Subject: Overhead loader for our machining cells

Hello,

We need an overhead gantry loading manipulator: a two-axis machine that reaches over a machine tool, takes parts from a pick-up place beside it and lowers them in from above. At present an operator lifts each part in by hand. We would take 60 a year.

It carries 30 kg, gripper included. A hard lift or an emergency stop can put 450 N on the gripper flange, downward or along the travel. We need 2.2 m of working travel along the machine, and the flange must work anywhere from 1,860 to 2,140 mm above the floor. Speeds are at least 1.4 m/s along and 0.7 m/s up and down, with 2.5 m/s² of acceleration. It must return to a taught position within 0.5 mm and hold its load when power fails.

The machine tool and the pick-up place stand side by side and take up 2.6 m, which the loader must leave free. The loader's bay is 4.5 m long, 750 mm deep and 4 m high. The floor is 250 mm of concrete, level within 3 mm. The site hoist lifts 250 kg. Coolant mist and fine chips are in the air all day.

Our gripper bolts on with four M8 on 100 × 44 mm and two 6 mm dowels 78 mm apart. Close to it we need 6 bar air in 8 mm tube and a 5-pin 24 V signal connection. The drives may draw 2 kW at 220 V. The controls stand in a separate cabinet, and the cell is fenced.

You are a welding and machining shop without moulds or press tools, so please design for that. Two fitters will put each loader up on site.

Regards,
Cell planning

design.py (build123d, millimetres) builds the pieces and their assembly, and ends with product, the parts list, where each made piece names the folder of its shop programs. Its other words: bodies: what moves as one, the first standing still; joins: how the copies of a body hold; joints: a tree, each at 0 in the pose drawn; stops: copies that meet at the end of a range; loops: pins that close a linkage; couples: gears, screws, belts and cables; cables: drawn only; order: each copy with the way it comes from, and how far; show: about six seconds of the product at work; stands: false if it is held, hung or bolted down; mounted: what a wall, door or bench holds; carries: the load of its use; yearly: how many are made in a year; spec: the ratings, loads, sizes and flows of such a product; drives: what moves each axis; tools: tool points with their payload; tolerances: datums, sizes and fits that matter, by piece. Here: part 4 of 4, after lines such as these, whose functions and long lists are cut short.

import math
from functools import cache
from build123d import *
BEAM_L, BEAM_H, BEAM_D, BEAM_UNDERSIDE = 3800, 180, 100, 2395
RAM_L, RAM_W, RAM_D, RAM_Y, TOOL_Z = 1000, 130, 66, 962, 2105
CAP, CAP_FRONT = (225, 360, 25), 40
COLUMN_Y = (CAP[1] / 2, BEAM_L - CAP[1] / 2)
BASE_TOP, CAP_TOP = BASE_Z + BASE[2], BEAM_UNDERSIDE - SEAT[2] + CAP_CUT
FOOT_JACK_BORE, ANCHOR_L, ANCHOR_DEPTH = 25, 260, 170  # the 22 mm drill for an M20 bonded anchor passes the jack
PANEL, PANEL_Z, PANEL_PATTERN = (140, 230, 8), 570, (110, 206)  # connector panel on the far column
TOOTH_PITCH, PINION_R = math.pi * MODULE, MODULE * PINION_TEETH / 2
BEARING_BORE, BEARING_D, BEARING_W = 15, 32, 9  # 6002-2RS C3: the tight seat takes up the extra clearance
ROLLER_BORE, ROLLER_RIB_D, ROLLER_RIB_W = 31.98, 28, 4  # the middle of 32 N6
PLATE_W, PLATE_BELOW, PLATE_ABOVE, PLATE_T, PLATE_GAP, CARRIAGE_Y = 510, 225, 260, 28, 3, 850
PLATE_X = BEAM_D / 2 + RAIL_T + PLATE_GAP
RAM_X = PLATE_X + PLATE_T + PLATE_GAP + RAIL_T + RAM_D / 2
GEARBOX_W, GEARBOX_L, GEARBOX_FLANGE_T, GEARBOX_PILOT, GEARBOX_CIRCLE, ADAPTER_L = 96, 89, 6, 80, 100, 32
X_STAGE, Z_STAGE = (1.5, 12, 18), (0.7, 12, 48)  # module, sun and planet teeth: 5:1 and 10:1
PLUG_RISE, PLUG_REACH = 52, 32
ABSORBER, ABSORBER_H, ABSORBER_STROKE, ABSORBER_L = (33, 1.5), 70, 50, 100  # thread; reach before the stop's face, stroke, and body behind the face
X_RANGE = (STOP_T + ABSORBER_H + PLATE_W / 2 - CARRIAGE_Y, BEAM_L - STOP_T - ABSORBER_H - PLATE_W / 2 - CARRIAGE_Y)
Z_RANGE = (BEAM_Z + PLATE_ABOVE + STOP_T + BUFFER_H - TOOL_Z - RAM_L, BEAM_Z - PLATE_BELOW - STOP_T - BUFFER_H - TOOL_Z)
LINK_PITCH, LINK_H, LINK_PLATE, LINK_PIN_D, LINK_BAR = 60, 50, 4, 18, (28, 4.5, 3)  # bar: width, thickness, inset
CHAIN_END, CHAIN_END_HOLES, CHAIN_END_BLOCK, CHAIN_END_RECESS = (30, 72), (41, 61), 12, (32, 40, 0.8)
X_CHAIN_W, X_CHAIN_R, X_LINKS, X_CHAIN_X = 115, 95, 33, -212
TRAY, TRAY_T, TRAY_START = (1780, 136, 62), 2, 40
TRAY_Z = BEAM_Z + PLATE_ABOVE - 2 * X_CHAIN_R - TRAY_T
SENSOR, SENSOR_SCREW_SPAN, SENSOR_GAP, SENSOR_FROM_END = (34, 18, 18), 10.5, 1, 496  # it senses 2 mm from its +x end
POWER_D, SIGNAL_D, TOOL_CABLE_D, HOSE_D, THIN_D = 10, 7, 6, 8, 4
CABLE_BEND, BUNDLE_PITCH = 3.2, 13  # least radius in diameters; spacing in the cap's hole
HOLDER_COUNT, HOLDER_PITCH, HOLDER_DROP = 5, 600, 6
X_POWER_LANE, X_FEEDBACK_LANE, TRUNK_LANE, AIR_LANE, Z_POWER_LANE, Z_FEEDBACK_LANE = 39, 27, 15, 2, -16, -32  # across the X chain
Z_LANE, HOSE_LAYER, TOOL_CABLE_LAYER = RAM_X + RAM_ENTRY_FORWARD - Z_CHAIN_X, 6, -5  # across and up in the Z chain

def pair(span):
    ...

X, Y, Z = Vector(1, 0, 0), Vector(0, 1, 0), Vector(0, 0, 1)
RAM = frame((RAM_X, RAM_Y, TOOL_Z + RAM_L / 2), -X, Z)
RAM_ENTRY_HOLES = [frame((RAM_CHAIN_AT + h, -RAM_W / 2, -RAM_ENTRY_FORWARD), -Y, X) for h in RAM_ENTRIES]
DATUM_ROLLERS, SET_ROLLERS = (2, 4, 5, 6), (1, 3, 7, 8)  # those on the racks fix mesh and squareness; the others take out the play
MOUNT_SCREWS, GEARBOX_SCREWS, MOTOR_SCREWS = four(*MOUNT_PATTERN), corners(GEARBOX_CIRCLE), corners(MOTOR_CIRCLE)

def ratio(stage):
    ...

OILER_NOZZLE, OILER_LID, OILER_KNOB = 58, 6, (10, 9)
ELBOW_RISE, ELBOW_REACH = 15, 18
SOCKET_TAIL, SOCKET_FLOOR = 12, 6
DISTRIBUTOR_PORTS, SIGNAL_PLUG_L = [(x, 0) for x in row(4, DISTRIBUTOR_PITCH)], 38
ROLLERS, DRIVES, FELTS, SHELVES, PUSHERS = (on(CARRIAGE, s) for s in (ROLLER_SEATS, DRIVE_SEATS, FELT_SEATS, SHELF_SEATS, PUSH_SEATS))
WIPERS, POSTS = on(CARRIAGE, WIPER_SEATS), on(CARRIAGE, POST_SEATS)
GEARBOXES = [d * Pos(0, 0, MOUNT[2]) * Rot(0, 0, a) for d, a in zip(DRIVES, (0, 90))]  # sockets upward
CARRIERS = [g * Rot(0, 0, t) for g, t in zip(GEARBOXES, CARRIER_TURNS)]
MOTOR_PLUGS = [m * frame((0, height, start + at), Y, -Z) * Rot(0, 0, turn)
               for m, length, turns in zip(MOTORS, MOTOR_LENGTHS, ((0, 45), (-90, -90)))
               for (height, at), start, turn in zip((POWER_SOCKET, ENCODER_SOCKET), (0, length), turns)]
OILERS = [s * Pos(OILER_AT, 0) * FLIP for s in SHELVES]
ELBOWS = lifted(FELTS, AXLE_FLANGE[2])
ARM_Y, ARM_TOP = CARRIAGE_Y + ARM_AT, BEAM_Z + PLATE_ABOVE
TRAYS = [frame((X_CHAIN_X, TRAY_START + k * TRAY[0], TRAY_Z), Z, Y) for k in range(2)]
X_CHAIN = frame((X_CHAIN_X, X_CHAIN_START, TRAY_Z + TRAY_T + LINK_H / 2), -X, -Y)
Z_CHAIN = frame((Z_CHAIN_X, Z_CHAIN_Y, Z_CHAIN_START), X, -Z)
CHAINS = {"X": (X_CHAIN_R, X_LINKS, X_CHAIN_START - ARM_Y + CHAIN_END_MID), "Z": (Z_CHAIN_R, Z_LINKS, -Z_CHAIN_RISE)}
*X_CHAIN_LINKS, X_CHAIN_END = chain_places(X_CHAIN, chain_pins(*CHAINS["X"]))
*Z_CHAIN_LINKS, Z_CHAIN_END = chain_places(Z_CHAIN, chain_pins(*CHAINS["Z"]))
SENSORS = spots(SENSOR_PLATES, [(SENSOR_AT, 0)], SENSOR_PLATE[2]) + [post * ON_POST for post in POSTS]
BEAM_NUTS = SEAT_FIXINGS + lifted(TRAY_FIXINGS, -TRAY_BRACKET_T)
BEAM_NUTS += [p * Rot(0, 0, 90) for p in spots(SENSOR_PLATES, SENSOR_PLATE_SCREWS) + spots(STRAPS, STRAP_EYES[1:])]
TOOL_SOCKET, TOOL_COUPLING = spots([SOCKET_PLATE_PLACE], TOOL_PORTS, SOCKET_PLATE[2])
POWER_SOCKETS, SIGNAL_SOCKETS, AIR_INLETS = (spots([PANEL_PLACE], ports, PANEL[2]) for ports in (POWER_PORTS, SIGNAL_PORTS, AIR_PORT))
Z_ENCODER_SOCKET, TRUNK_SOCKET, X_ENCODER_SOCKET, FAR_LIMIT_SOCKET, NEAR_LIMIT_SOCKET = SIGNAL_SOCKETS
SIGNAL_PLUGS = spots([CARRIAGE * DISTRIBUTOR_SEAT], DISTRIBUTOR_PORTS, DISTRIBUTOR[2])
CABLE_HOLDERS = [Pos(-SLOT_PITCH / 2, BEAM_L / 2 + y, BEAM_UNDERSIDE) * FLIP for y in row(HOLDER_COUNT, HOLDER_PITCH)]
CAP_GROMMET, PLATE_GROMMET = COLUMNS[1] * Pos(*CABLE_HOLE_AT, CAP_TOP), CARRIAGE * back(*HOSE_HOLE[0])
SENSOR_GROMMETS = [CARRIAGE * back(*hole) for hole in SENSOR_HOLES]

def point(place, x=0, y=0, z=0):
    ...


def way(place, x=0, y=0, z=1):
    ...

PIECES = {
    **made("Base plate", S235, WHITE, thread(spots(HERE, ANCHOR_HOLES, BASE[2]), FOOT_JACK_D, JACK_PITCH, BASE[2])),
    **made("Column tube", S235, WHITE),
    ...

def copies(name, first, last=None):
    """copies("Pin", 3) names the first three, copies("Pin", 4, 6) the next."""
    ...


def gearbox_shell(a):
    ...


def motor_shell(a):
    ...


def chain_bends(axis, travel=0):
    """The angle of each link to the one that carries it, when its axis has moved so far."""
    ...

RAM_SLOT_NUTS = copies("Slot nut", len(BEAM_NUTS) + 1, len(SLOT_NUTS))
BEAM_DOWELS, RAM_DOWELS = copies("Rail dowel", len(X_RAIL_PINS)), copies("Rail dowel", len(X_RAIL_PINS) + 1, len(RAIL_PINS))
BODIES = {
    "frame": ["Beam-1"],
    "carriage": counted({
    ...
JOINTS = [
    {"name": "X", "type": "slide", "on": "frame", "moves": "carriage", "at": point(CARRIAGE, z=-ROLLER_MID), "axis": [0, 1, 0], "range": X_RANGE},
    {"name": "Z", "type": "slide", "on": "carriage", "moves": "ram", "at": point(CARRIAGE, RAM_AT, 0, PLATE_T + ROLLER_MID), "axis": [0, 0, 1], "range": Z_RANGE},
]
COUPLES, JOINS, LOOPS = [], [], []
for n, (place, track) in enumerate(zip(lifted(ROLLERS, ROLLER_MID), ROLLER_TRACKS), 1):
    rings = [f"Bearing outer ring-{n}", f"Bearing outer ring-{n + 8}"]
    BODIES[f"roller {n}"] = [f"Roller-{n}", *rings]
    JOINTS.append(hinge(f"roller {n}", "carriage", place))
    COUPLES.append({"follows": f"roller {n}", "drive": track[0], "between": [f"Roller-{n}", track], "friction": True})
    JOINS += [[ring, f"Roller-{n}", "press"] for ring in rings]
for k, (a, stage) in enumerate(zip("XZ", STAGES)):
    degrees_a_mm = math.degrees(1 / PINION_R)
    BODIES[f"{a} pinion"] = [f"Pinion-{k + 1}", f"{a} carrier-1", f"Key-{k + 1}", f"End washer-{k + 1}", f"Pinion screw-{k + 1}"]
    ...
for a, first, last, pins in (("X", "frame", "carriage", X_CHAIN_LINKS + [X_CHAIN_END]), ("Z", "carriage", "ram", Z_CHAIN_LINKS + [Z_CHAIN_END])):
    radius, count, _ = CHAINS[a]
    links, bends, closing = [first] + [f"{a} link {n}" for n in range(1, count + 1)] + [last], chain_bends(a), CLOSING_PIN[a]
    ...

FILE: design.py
# MAG fillet welds, throat 4 on the columns and 2 to 3 on the chain brackets; each weldment is painted before anything is screwed to it
for k, tube in enumerate(("Column tube-1", "Cable column tube-1")):
    base, strip, cap, upright = (f"{name}-{k + 1}" for name in ("Base plate", "Foot front", "Cap plate", "Cap upright"))
    cheeks = copies("Foot cheek", 2 * k + 1, 2 * k + 2)
    welds = [(tube, base), (tube, cap), (upright, cap), (strip, base)] + [(cheek, other) for cheek in cheeks for other in (tube, base, strip)]
    welds += [(g, other) for g, wall in zip(copies("Foot gusset", 6 * k + 1, 6 * k + 6), (tube, tube, *cheeks, tube, strip)) for other in (wall, base)]
    welds += [(g, other) for g, wall in zip(copies("Cap gusset", 3 * k + 1, 3 * k + 3), (tube, tube, upright)) for other in (wall, cap)]
    JOINS += [[*seam, "weld"] for seam in welds]
# The arm pad's two fillets run along its middle 70 mm only, so that the chain screws' heads sit on flat plate
JOINS += [["Arm web-1", "Arm flange-1", "weld"], ["Arm pad-1", "Arm web-1", "weld"], ["Hanger strip-1", "Hanger foot-1", "weld"],
          ["Hanger rib-1", "Hanger strip-1", "weld"], ["Hanger rib-1", "Hanger foot-1", "weld"]]
# Dowels and pins are m6 in H7, both drawn at nominal size
DOWELLED = {"Carriage plate-1": copies("Dowel", 4), "Beam-1": BEAM_DOWELS + copies("Stop dowel", 4), "Ram-1": RAM_DOWELS + copies("Stop dowel", 5, 8)}
DOWELLED |= {f"Roller stud-{n}": [f"Stud pin-{k}"] for k, n in enumerate(SET_ROLLERS, 1)}
JOINS += [[dowel, piece, "press"] for piece, dowels in DOWELLED.items() for dowel in dowels]
JOINS += [[tie, "Arm web-1", "tie"] for tie in copies("Cable tie", 2)]
JOINS += [[holder, "Beam-1", "clamp"] for holder in copies("Cable holder", HOLDER_COUNT)]  # the foot is drawn without its spring
JOINS += [[grommet, "Carriage plate-1", "press"] for grommet in ["Plate grommet-1", *copies("Sensor grommet", 2)]]
JOINS += [["Cap grommet-1", "Cap plate-2", "press"], ["Ram grommet-1", "Ram-1", "press"], ["Hose grommet-1", "Ram-1", "press"]]


# Order of assembly

def put(names, direction, travel=80):
    return {"put": [names] if isinstance(names, str) else names, "from": list(direction), "travel": travel}


def group(name, steps, direction, travel=80):
    return [{"group": name, "steps": steps}, put(f"@{name}", direction, travel)]


def nth(name, k, size=1):
    """The k-th set of so many copies, from 0."""
    return copies(name, k * size + 1, (k + 1) * size)


def column_steps(k, tube):
    gussets, ribs = nth("Foot gusset", k, 6), nth("Cap gusset", k, 3)
    return group(f"column {k + 1}", [
        {"put": nth("Base plate", k)}, put(tube, Z), put(nth("Foot cheek", k, 2), X), put(nth("Foot front", k), X, 250), put(gussets, Z),
        put(nth("Cap plate", k), Z), put(ribs[:2], -Z), put(nth("Cap upright", k), Z), put(ribs[2], Z),
        put(nth("Foot jack", k, 4), -Z), put(nth("Lock ring", k, 4), Z),
    ], Z, 100)


def roller_steps(n):
    out = Vector(way(ROLLERS[n - 1]))
    bearing = lambda k: [f"Bearing outer ring-{k}", f"Bearing inner ring-{k}"]
    if n in SET_ROLLERS:
        k = SET_ROLLERS.index(n)
        bush, pin = nth("Eccentric bush", k), [put(nth("Stud pin", k), way(ROLLERS[n - 1], 1, 0, 0), 40)]
    else:
        bush, pin = nth("Datum bush", DATUM_ROLLERS.index(n)), []
    return [put(bush, -out), *group(f"roller {n}", [
        {"put": [f"Roller-{n}"]}, put(bearing(n), -out), put(f"Bearing spacer-{n}", out), put(bearing(n + 8), out),
        put(f"Roller stud-{n}", out), put(f"Stand off-{n}", -out), *pin,
    ], out), put(f"Stud washer-{n}", -out), put(f"Stud nut-{n}", -out)]


def oiling_steps(k):
    out = Vector(way(FELTS[k]))
    return [put(nth("Felt axle", k), out), put(nth("Axle screw", k, 2), out), put(nth("Felt pinion", k), -out), put(nth("Clip", k), way(FELTS[k], -1, 0, 0), 20),
            put(nth("Oil elbow", k), out), put(nth("Oiler shelf", k), out), put(nth("Shelf screw", k, 2), out), put(nth("Oiler", k), Z)]


def wiper_steps(k):
    out = way(WIPERS[k])
    return [put(nth("Wiper housing", k) + nth("Wiper felt", k), out), put(nth("Wiper screw", k, 2), out)]


def pusher_steps(k):
    out, behind = way(PUSHERS[k]), way(PUSHERS[k], 0, -1, 0)
    return [put(nth("Dowel", k, 2), out), *group(f"push block {k + 1}", [
        {"put": nth("Push block", k)}, put(nth("Push bolt nut", k, 2), behind), put(nth("Push bolt", k, 2), behind),
    ], out), put(nth("Push block screw", k, 2), out)]


def drive_steps(k, a, mount):
    out = Vector(way(DRIVES[k]))
    return [*group(f"{a} drive", [
        {"put": gearbox_shell(a) + [f"{a} carrier-1", f"{a} sun-1", f"{a} clamp screw-1"] + copies(f"{a} planet", 3)},
        put(mount, -out),
        *[put(nut, way(DRIVES[k], x, y, 0), 40) for nut, (x, y) in zip(nth("Gearbox nut", k, 4), GEARBOX_SCREWS)],
        put(nth("Gearbox screw", k, 4), -out), put(nth("Key", k), way(CARRIERS[k], 1, 0, 0), 20), put(nth("Pinion", k), -out),
        put(nth("End washer", k), -out), put(nth("Pinion screw", k), -out),
        put(motor_shell(a) + [f"{a} rotor-1"], out), put(nth("Motor screw", k, 4), out, 180),
    ], out), put(nth("Mount washer", k, 4), out, 40), put(nth("Mount screw", k, 4), out, 40)]


def stop_steps(name, k, inward, out):
    soft = put(f"Shock absorber-{k + 1}", inward, ABSORBER_L + 20) if k < 2 else put(nth("Buffer", k - 2, 2), inward)
    block = [{"put": [name]}, soft]
    return [put(nth("Stop dowel", k, 2), out), *group(f"stop {k + 1}", block, out), put(nth("Stop screw", k, 4), out)]


def chain_steps(a):  # each link's side plates are sprung over its neighbour's pins
    return [{"put": [link], "in_place": "opened"} for link in copies(f"{a} chain link", CHAINS[a][1])]


PANEL_SOCKETS = [f"{name} socket-1" for name in ("Power", "Power and brake", "X encoder", "Z encoder", "Trunk", "Far limit", "Signal")]
ORDER = [
    *column_steps(0, "Column tube-1"), *column_steps(1, "Cable column tube-1"), put("Cap grommet-1", Z),
    *group("beam", [
        {"put": ["Beam-1"]}, put(copies("Slot nut", len(BEAM_NUTS)) + copies("Cable holder", HOLDER_COUNT), -Y, BEAM_L),
        put(copies("Seat plate", 2), -Z), put(copies("Seat screw", 12), -Z), put(copies("Back plate", 2), -X), put(copies("Seat screw", 13, 24), -X),
        # The rack is cramped to its shoulder, with a gauge rack over each joint. The plain rail is cramped parallel to it within 0.03,
        # by a dial gauge that rides on the rack's vee, and is clocked again as its screws go to 11 N m. Each length is the template for its own threads.
        # Once a length is screwed tight, its dowel hole is drilled and reamed through it and the beam together; the ram's rack likewise.
        put(["X rack-1", "X rail-1"], X), put(copies("Rail screw", 66), X), put(BEAM_DOWELS, X),
        put(copies("Sensor plate", 2), -Z), put(copies("Sensor plate screw", 4), -Z), put(copies("Sensor", 2), -Z), put(copies("Sensor screw", 4), -Z),
    ], Z, 250),
    put(copies("Clamp sleeve", 4), -Z), put(copies("Beam screw", 4), -Z, 110), put(copies("Clamp sleeve", 5, 12), -X), put(copies("Beam screw", 5, 12), -X, 110),
    # The beam has now lined up the columns. The jacks level it, and the floor is drilled through them for the anchors.
    put(copies("Anchor", 8), Z, ANCHOR_L), put(copies("Anchor washer", 8), Z), put(copies("Anchor nut", 8), Z),
    *group("carriage", [
        {"put": ["Carriage plate-1"]}, *[step for n in range(1, 9) for step in roller_steps(n)],
        *oiling_steps(0), *oiling_steps(1), *pusher_steps(0), *pusher_steps(1), *[step for k in range(4) for step in wiper_steps(k)],
        *group("chain arm", [{"put": ["Arm web-1"]}, put("Arm flange-1", X), put("Arm pad-1", Z)], -X), put(copies("Arm screw", 4), -X),
        *group("chain hanger", [{"put": ["Hanger foot-1"]}, put("Hanger strip-1", X), put("Hanger rib-1", -Y)], X), put(copies("Hanger screw", 2), X),
        put(copies("Flag spacer", 3), -X), put("Carriage flag-1", -X), put(copies("Carriage flag screw", 3), -X),
        put(copies("Sensor post", 2), X), put(copies("Post screw", 4), X), put(copies("Sensor", 3, 4), X), put(copies("Sensor screw", 5, 8), X),
        put("Distributor-1", -X), put(copies("Distributor screw", 2), -X), put(["Plate grommet-1", *copies("Sensor grommet", 2)], -X),
    ], -Y, CARRIAGE_Y + PLATE_W),
    *stop_steps("Beam stop-1", 0, Y, X), *stop_steps("Beam stop-2", 1, -Y, X),
    *group("ram", [
        {"put": ["Ram-1"]}, put(["Z rack-1", "Z rail-1"], -X), put(copies("Rail screw", 67, 82), -X), put(RAM_DOWELS, -X), *stop_steps("Ram stop-2", 3, -Z, -X),
        put(RAM_SLOT_NUTS + copies("Ram chain nut", 2) + copies("Ram flag nut", 4), Z, RAM_L), put("Ram bracket-1", X), put(copies("Ram bracket screw", 2), X),
        put(copies("Ram flag", 2), Y), put(copies("Ram flag screw", 4), Y), put(["Ram grommet-1", "Hose grommet-1"], -Y),
    ], Z, RAM_L),
    *group("tool sockets", [{"put": ["Socket plate-1"]}, put(["Signal socket-2", "Air coupling-2"], Y)], Y), put(copies("Socket plate screw", 2), Y),
    *stop_steps("Ram stop-1", 2, Z, -X), *drive_steps(0, "X", "Gearbox plate-1"), *drive_steps(1, "Z", "Notched gearbox plate-1"),
    put(copies("Tray bracket", 6), -X), put(copies("Tray bracket screw", 12), -X),
    *[{"put": [tray], "path": [[0, 0, 2], [-200, 0, 0]]} for tray in copies("Chain tray", 2)], put(copies("Tray screw", 12), Z, 20),
    put("X chain fixed end-1", Z), put(copies("Chain screw", 4), -Z), put("X chain moving end-1", Z), put(copies("Chain screw", 5, 8), -Z), *chain_steps("X"),
    put("Z chain fixed end-1", X), put(copies("Chain screw", 9, 12), -Y), put("Z chain moving end-1", -Y), put(copies("Ram chain screw", 4), -Y), *chain_steps("Z"),
    # The lines are drawn out through the column's hand holes and wired to the loose panel; thin leads pass their grommets bare and get their plugs after
    *group("panel", [{"put": ["Connector panel-1"]}, put(PANEL_SOCKETS + ["Air coupling-1"], Y)], Y),
    put(copies("Panel screw", 4), Y), put("Earth washer-1", Y), put("Earth screw-1", Y),
    put(copies("Earth strap", 2), Z), put(copies("Earth washer", 2, 5), Z), put(copies("Earth screw", 2, 5), Z),
    put(copies("Power plug", 2) + copies("Feedback plug", 2), Z), put(copies("Signal plug", 3) + ["Trunk plug-1"], -X),
    {"put": copies("Cable tie", 2), "in_place": "tied"},
]


# Cables and hoses

def at(place, x=0, y=0, z=0):
    return (place * Pos(x, y, z)).position


def laid(body, d, *points):
    """A line that runs straight from point to point and takes each corner on its least radius."""
    points = [Vector(p) for p in points]
    ways = [(b - a).normalized() for a, b in zip(points, points[1:])]
    stations = [(points[0], ways[0])]
    for corner, come, go in zip(points[1:], ways, ways[1:]):
        reach = max(CABLE_BEND * d * math.tan(math.radians(come.get_angle(go)) / 2), 10)
        stations += [(corner - come * reach, come), (corner + go * reach, go)]
    return [[body, [round(v, 2) for v in p], [round(v, 4) for v in w]] for p, w in stations + [(points[-1], ways[-1])]]


def in_chain(axis, links, across, inward=0):
    return [[f"{axis} link {n}", point(link, LINK_PITCH / 2, inward, across), way(link, 1, 0, 0)] for n, link in enumerate(links, 1)]


def up_the_column(socket, x, y):
    """From a socket's tail to its place in the cap's hole. Lower sockets rise further back."""
    tail, hole = at(socket, z=-SOCKET_TAIL), at(CAP_GROMMET, x * BUNDLE_PITCH, y * BUNDLE_PITCH)
    foot = tail - Y * (60 + 0.4 * (PANEL_Z - tail.Z))
    return [tail, foot, (foot.X, foot.Y, PANEL_Z + 250), hole - Z * 150]


CHAIN_EXIT, TRAY_END = at(X_CHAIN_END, CHAIN_END[1]), at(TRAYS[1], TRAY[0], 0, TRAY_T + 9)


def to_carriage(d, socket, x, y, lane, leave, *onward):
    """Up the column, over into the tray as a bundle, spread to its lane, and through the X chain."""
    rise = up_the_column(socket, x, y)
    bundle = TRAY_END + ((x + 1) * BUNDLE_PITCH + 2, 0, (y + 1) * BUNDLE_PITCH)
    over = [(rise[-1].X, rise[-1].Y, CAP_TOP + 25), (bundle.X, rise[-1].Y, TRAY_Z - 40), (bundle.X, rise[-1].Y, bundle.Z)]
    spread = [bundle - Y * 100, (X_CHAIN_X + lane, bundle.Y - 300, bundle.Z), TRAY_END + (lane, -500, 0)]
    enter = [at(X_CHAIN, along, height, -lane) for along, height in ((-250, 9 - LINK_H / 2), (-110, 0), (-30, 0))]
    return laid("frame", d, *rise, *over, *spread, *enter) + in_chain("X", X_CHAIN_LINKS, -lane) + laid("carriage", d, *[CHAIN_EXIT + X * lane + p for p in ((0, 0, 0), *leave)], *onward)


def to_z_chain(beside, inward):
    """Through the carriage plate's grommet, and down its front between the gearbox and the rollers."""
    corner, mouth = at(PLATE_GROMMET) + (PLATE_T + 30, beside, 0), at(Z_CHAIN, -CHAIN_END[1], inward, Z_LANE)
    return [corner, corner - Z * (125 + beside / 2), mouth + Z * (38 - inward / 2), mouth]


def to_tool(d, inward, entry, beside, socket):
    """Through the Z chain and its gripping bar, into the ram's near side, down its cavity and out to the socket plate."""
    start, hole, tail = at(Z_CHAIN_END, 10, inward, Z_LANE), at(RAM * entry), at(socket, z=-SOCKET_TAIL)
    inside = [(hole.X, RAM_Y + beside, hole.Z), (tail.X, RAM_Y + beside, tail.Z)]
    return in_chain("Z", Z_CHAIN_LINKS, Z_LANE, inward) + laid("ram", d, start, (hole.X, start.Y, hole.Z), *inside, tail)


def to_ram_sensor(k):
    """From the distributor over the Z gearbox, through the carriage plate and down its front."""
    plug, hole, lead = at(SIGNAL_PLUGS[k + 1], z=SIGNAL_PLUG_L), at(SENSOR_GROMMETS[k]), at(SENSORS[k + 2], -SENSOR[0] / 2, 0, SENSOR[2] / 2)
    behind, below = plug - X * (21 + 5 * k), Vector(lead.X, hole.Y, lead.Z)
    over = [at(GEARBOXES[1], x, (GEARBOX_W + THIN_D) / 2, 62 + 5 * k) for x in (190, -90 - 15 * k)]
    return laid("carriage", THIN_D, plug, behind, *over, hole - X * (60 + 5 * k), hole + X * 65, below + Z * 110, below, lead)


def to_beam_sensor(socket, y, sensor, *under):
    """Up the column, over the cap's gusset, round the upright and under the beam."""
    rise, lead = up_the_column(socket, 1, y), at(sensor, -SENSOR[0] / 2, 0, 10)
    top = Vector(rise[-1].X, rise[-1].Y, CAP_TOP + 115 + y * BUNDLE_PITCH)
    low = Vector(top.X, COLUMN_Y[1] - CAP[1] / 2 - 30 - y * BUNDLE_PITCH, lead.Z + (y + 0.5) * 9)
    return laid("frame", THIN_D, *rise, top, (top.X, COLUMN_Y[1] - 25, top.Z), low + Y * 70, low, *under, lead - X * 45, lead)


def line(d, through, finish="black rubber"):
    return {"d": d, "finish": finish, "through": through}


X_POWER, X_FEEDBACK, Z_POWER, Z_FEEDBACK = ([at(plug, PLUG_REACH + out, 0, PLUG_RISE) for out in (30, 0)] for plug in MOTOR_PLUGS)
TOOL_PLUG, *_, TRUNK_PLUG = (at(plug, z=SIGNAL_PLUG_L) for plug in SIGNAL_PLUGS)
ARM_ROOT, BEHIND_GROMMET = Vector(PLATE_X, ARM_Y, ARM_TOP), at(PLATE_GROMMET) - X * 80
CABLES = [
    # X motor: power and feedback, tied along the chain arm
    line(POWER_D, to_carriage(POWER_D, POWER_SOCKETS[0], 0, 1, X_POWER_LANE, [(0, 34, 0), (51, 34, -6)],
                              *[ARM_ROOT + p for p in ((-150, -4.5, 5.2), (20, -4.5, 5.2), (60, 60, 5), (125, 115, -92.5))], X_POWER[1])),
    line(SIGNAL_D, to_carriage(SIGNAL_D, X_ENCODER_SOCKET, 0, 0, X_FEEDBACK_LANE, [(0, 45, 0), (68, 45, -6)],
                               *[ARM_ROOT + p for p in ((-143, 4.2, 3.8), (14, 4.2, 3.8), (52, 66, 3), (112, 108, -104), (165, 80, -106))], *X_FEEDBACK)),
    # Z motor: power with the brake pair, and feedback
    line(POWER_D, to_carriage(POWER_D, POWER_SOCKETS[1], -1, 0, Z_POWER_LANE, [(0, 40, 0), (0, 135, 34)], *Z_POWER)),
    line(SIGNAL_D, to_carriage(SIGNAL_D, Z_ENCODER_SOCKET, -1, 1, Z_FEEDBACK_LANE, [(0, 40, 0), (0, 155, 22)], *Z_FEEDBACK)),
    # Trunk to the distributor; from there the tool cable, and the leads of the two Z limit sensors
    line(SIGNAL_D, to_carriage(SIGNAL_D, TRUNK_SOCKET, 0, -1, TRUNK_LANE, [(0, 60, 0)], TRUNK_PLUG + (-28, 0, 60), TRUNK_PLUG - X * 28, TRUNK_PLUG)),
    line(TOOL_CABLE_D, laid("carriage", TOOL_CABLE_D, TOOL_PLUG, TOOL_PLUG - X * 24, BEHIND_GROMMET - Y * 4.5, *to_z_chain(-4.5, TOOL_CABLE_LAYER))
         + to_tool(TOOL_CABLE_D, TOOL_CABLE_LAYER, RAM_ENTRY_HOLES[0], -BUNDLE_PITCH / 2, TOOL_SOCKET)),
    *[line(THIN_D, to_ram_sensor(k)) for k in range(2)],
    # Air for the gripper
    line(HOSE_D, to_carriage(HOSE_D, AIR_INLETS[0], -1, -1, AIR_LANE, [(0, 180, 0)], *[BEHIND_GROMMET + (-10, 4, h) for h in (110, 0)], *to_z_chain(4, HOSE_LAYER))
         + to_tool(HOSE_D, HOSE_LAYER, RAM_ENTRY_HOLES[1], BUNDLE_PITCH / 2, TOOL_COUPLING), "black plastic"),
    # The X end-zone sensors, far and near
    line(THIN_D, to_beam_sensor(FAR_LIMIT_SOCKET, -0.5, SENSORS[1])),
    line(THIN_D, to_beam_sensor(NEAR_LIMIT_SOCKET, 0.5, SENSORS[0], at(CABLE_HOLDERS[-1], 0, -40, HOLDER_DROP), at(CABLE_HOLDERS[0], 0, 40, HOLDER_DROP))),
    # Oil to the felt pinions
    *[line(THIN_D, laid("carriage", THIN_D, at(oiler, z=-OILER_NOZZLE), at(oiler, z=-OILER_NOZZLE - 20),
                        at(elbow, 0, ELBOW_REACH + 20, ELBOW_RISE), at(elbow, 0, ELBOW_REACH, ELBOW_RISE)), "clear") for oiler, elbow in zip(OILERS, ELBOWS)],
]


# The loading cycle

def stroke(axis, start, end, seconds, tick=0.04):
    """One move with a smooth start and stop, the drag chain rolling with it."""
    count, steps, rest = round(seconds / tick), [], chain_bends(axis)
    for k in range(1, count + 1):
        travel = round(start + (end - start) * (1 - math.cos(math.pi * k / count)) / 2, 2)
        links = {f"{axis} link {n}": round(now - was, 4) for n, (now, was) in enumerate(zip(chain_bends(axis, travel), rest), 1)}
        steps.append({"move": {axis: travel, **links}, "seconds": tick, "steady": True})
    return steps


PICK, CARRY, MACHINE = -250, 45, 2000  # inside the limit sensors
SHOW = (stroke("Z", 0, PICK, 0.68) + stroke("Z", PICK, CARRY, 0.72) + stroke("X", 0, MACHINE, 2)
        + stroke("Z", CARRY, PICK, 0.72) + stroke("Z", PICK, 0, 0.68) + stroke("X", MACHINE, 0, 2))

MOTOR_TORQUE, MOTOR_OVERLOAD, MOTOR_RPM, EFFICIENCY, PAYLOAD = 3.2, 3, 3000, 0.94, 30


def drive(axis, stage):
    rated = round(MOTOR_TORQUE * ratio(stage) * EFFICIENCY / PINION_R * 1000)
    return {"joint": axis, "by": [f"{axis} stator-1", f"{axis} rotor-1"], "rated": rated, "peak": MOTOR_OVERLOAD * rated,
            "speed": round(MOTOR_RPM / 60 / ratio(stage) * 2 * math.pi * PINION_R), "brake": axis == "Z"}


product = {
    "name": "Overhead gantry loading manipulator",
    "yearly": 60,
    "pieces": PIECES,
    "bodies": BODIES,
    "joins": JOINS,
    "joints": JOINTS,
    "couples": COUPLES,
    "loops": LOOPS,
    "stops": [{"joint": "X", "at": X_RANGE[0], "between": ["Carriage plate-1", "Shock absorber-1"]},
              {"joint": "X", "at": X_RANGE[1], "between": ["Carriage plate-1", "Shock absorber-2"]},
              {"joint": "Z", "at": Z_RANGE[0], "between": ["Buffer-3", "Carriage plate-1"]},
              {"joint": "Z", "at": Z_RANGE[1], "between": ["Buffer-1", "Carriage plate-1"]}],
    "drives": [drive("X", X_STAGE), drive("Z", Z_STAGE)],
    "tools": [{"on": "Ram-1", "at": [RAM_X, RAM_Y, TOOL_Z], "payload_kg": PAYLOAD}],
    # Supplies, all from the control cabinet (220 V AC, 3 kVA) through the connector panel on the far column:
    #   X servo drive, behind a 16 A breaker: 3 x 220 V, 5 A rated, 15 A peak -> Power socket-1 -> X power cable, 4 x 1.5 mm2 -> Power plug-1 -> X motor
    #   Z servo drive: the same, behind a 2 kVA uninterruptible supply that also feeds the brake relay -> Power and brake socket-1 -> Z power cable, 4 x 1.5 + 2 x 0.5 mm2 -> Power plug-2 -> Z motor
    #   Brake relay: 24 V, 0.6 A -> the pair in the Z power cable -> Z brake, which its springs close without current
    #   Encoder supply of each drive: 5 V, 0.2 A -> X encoder socket-1, Z encoder socket-1 -> feedback cables, 3 pairs -> Feedback plug-1, -2
    #   Control supply: 24 V, fused at 1 A -> Signal socket-1, Far limit socket-1 -> the X limit sensors -> the X drive's overtravel inputs;
    #     -> Trunk socket-1 -> trunk cable, 12 x 0.25 mm2 -> Trunk plug-1 -> Distributor-1 -> both Z limit sensors, and by the tool cable Signal socket-2
    #   Each limit sensor stops its drive and blocks its own direction only. A drive that trips or loses power shorts its motor
    #     through the dynamic-brake resistors, so that X does not coast; the shock absorbers take what speed is left.
    #   Air: 6 bar -> Air coupling-1 -> 8 mm hose through both chains -> Air coupling-2 on the ram's side
    #   Earth: the cabinet's earth bar -> Earth screw-1 on the far column -> Earth strap-2 -> beam -> Earth strap-1 -> near column;
    #     beam -> zinc-plated brackets -> trays, bare under their screws; each power cable's earth core -> its motor -> the carriage
    #   The stop button is on the cabinet: its two-channel relay, fed by the uninterruptible supply, ramps both axes down, and only then drops the Z brake and cuts both drives' torque.
    #   The drives are open: the robot works inside the cell's fence, whose gate is in the same circuit.
    "cables": CABLES,
    "tolerances": {"Roller": {"features": [{"at": [ROLLER_BORE / 2, 0, z], "size": "JS6"} for z in pair(ROLLER_RIB_W + BEARING_W)]},
                   "together": [["Carriage plate", "Push block"]]},
    "order": ORDER,
    "show": SHOW,
    "carries": [{"on": ["Ram-1"], "newtons": round(PAYLOAD * 9.81)}],
    "stands": False,
    "mounted": copies("Base plate", 2) + copies("Anchor", 8),
    "spec": {
        "grams": 550000,
        "volts": 220,
        "watts": 2000,
        "loads": [{"on": "Ram-1", "newtons": 15 * PAYLOAD, "way": list(w), "at": [RAM_X, RAM_Y, TOOL_Z]} for w in (-Z, Y)],  # lifting; X's emergency stop
    },
}
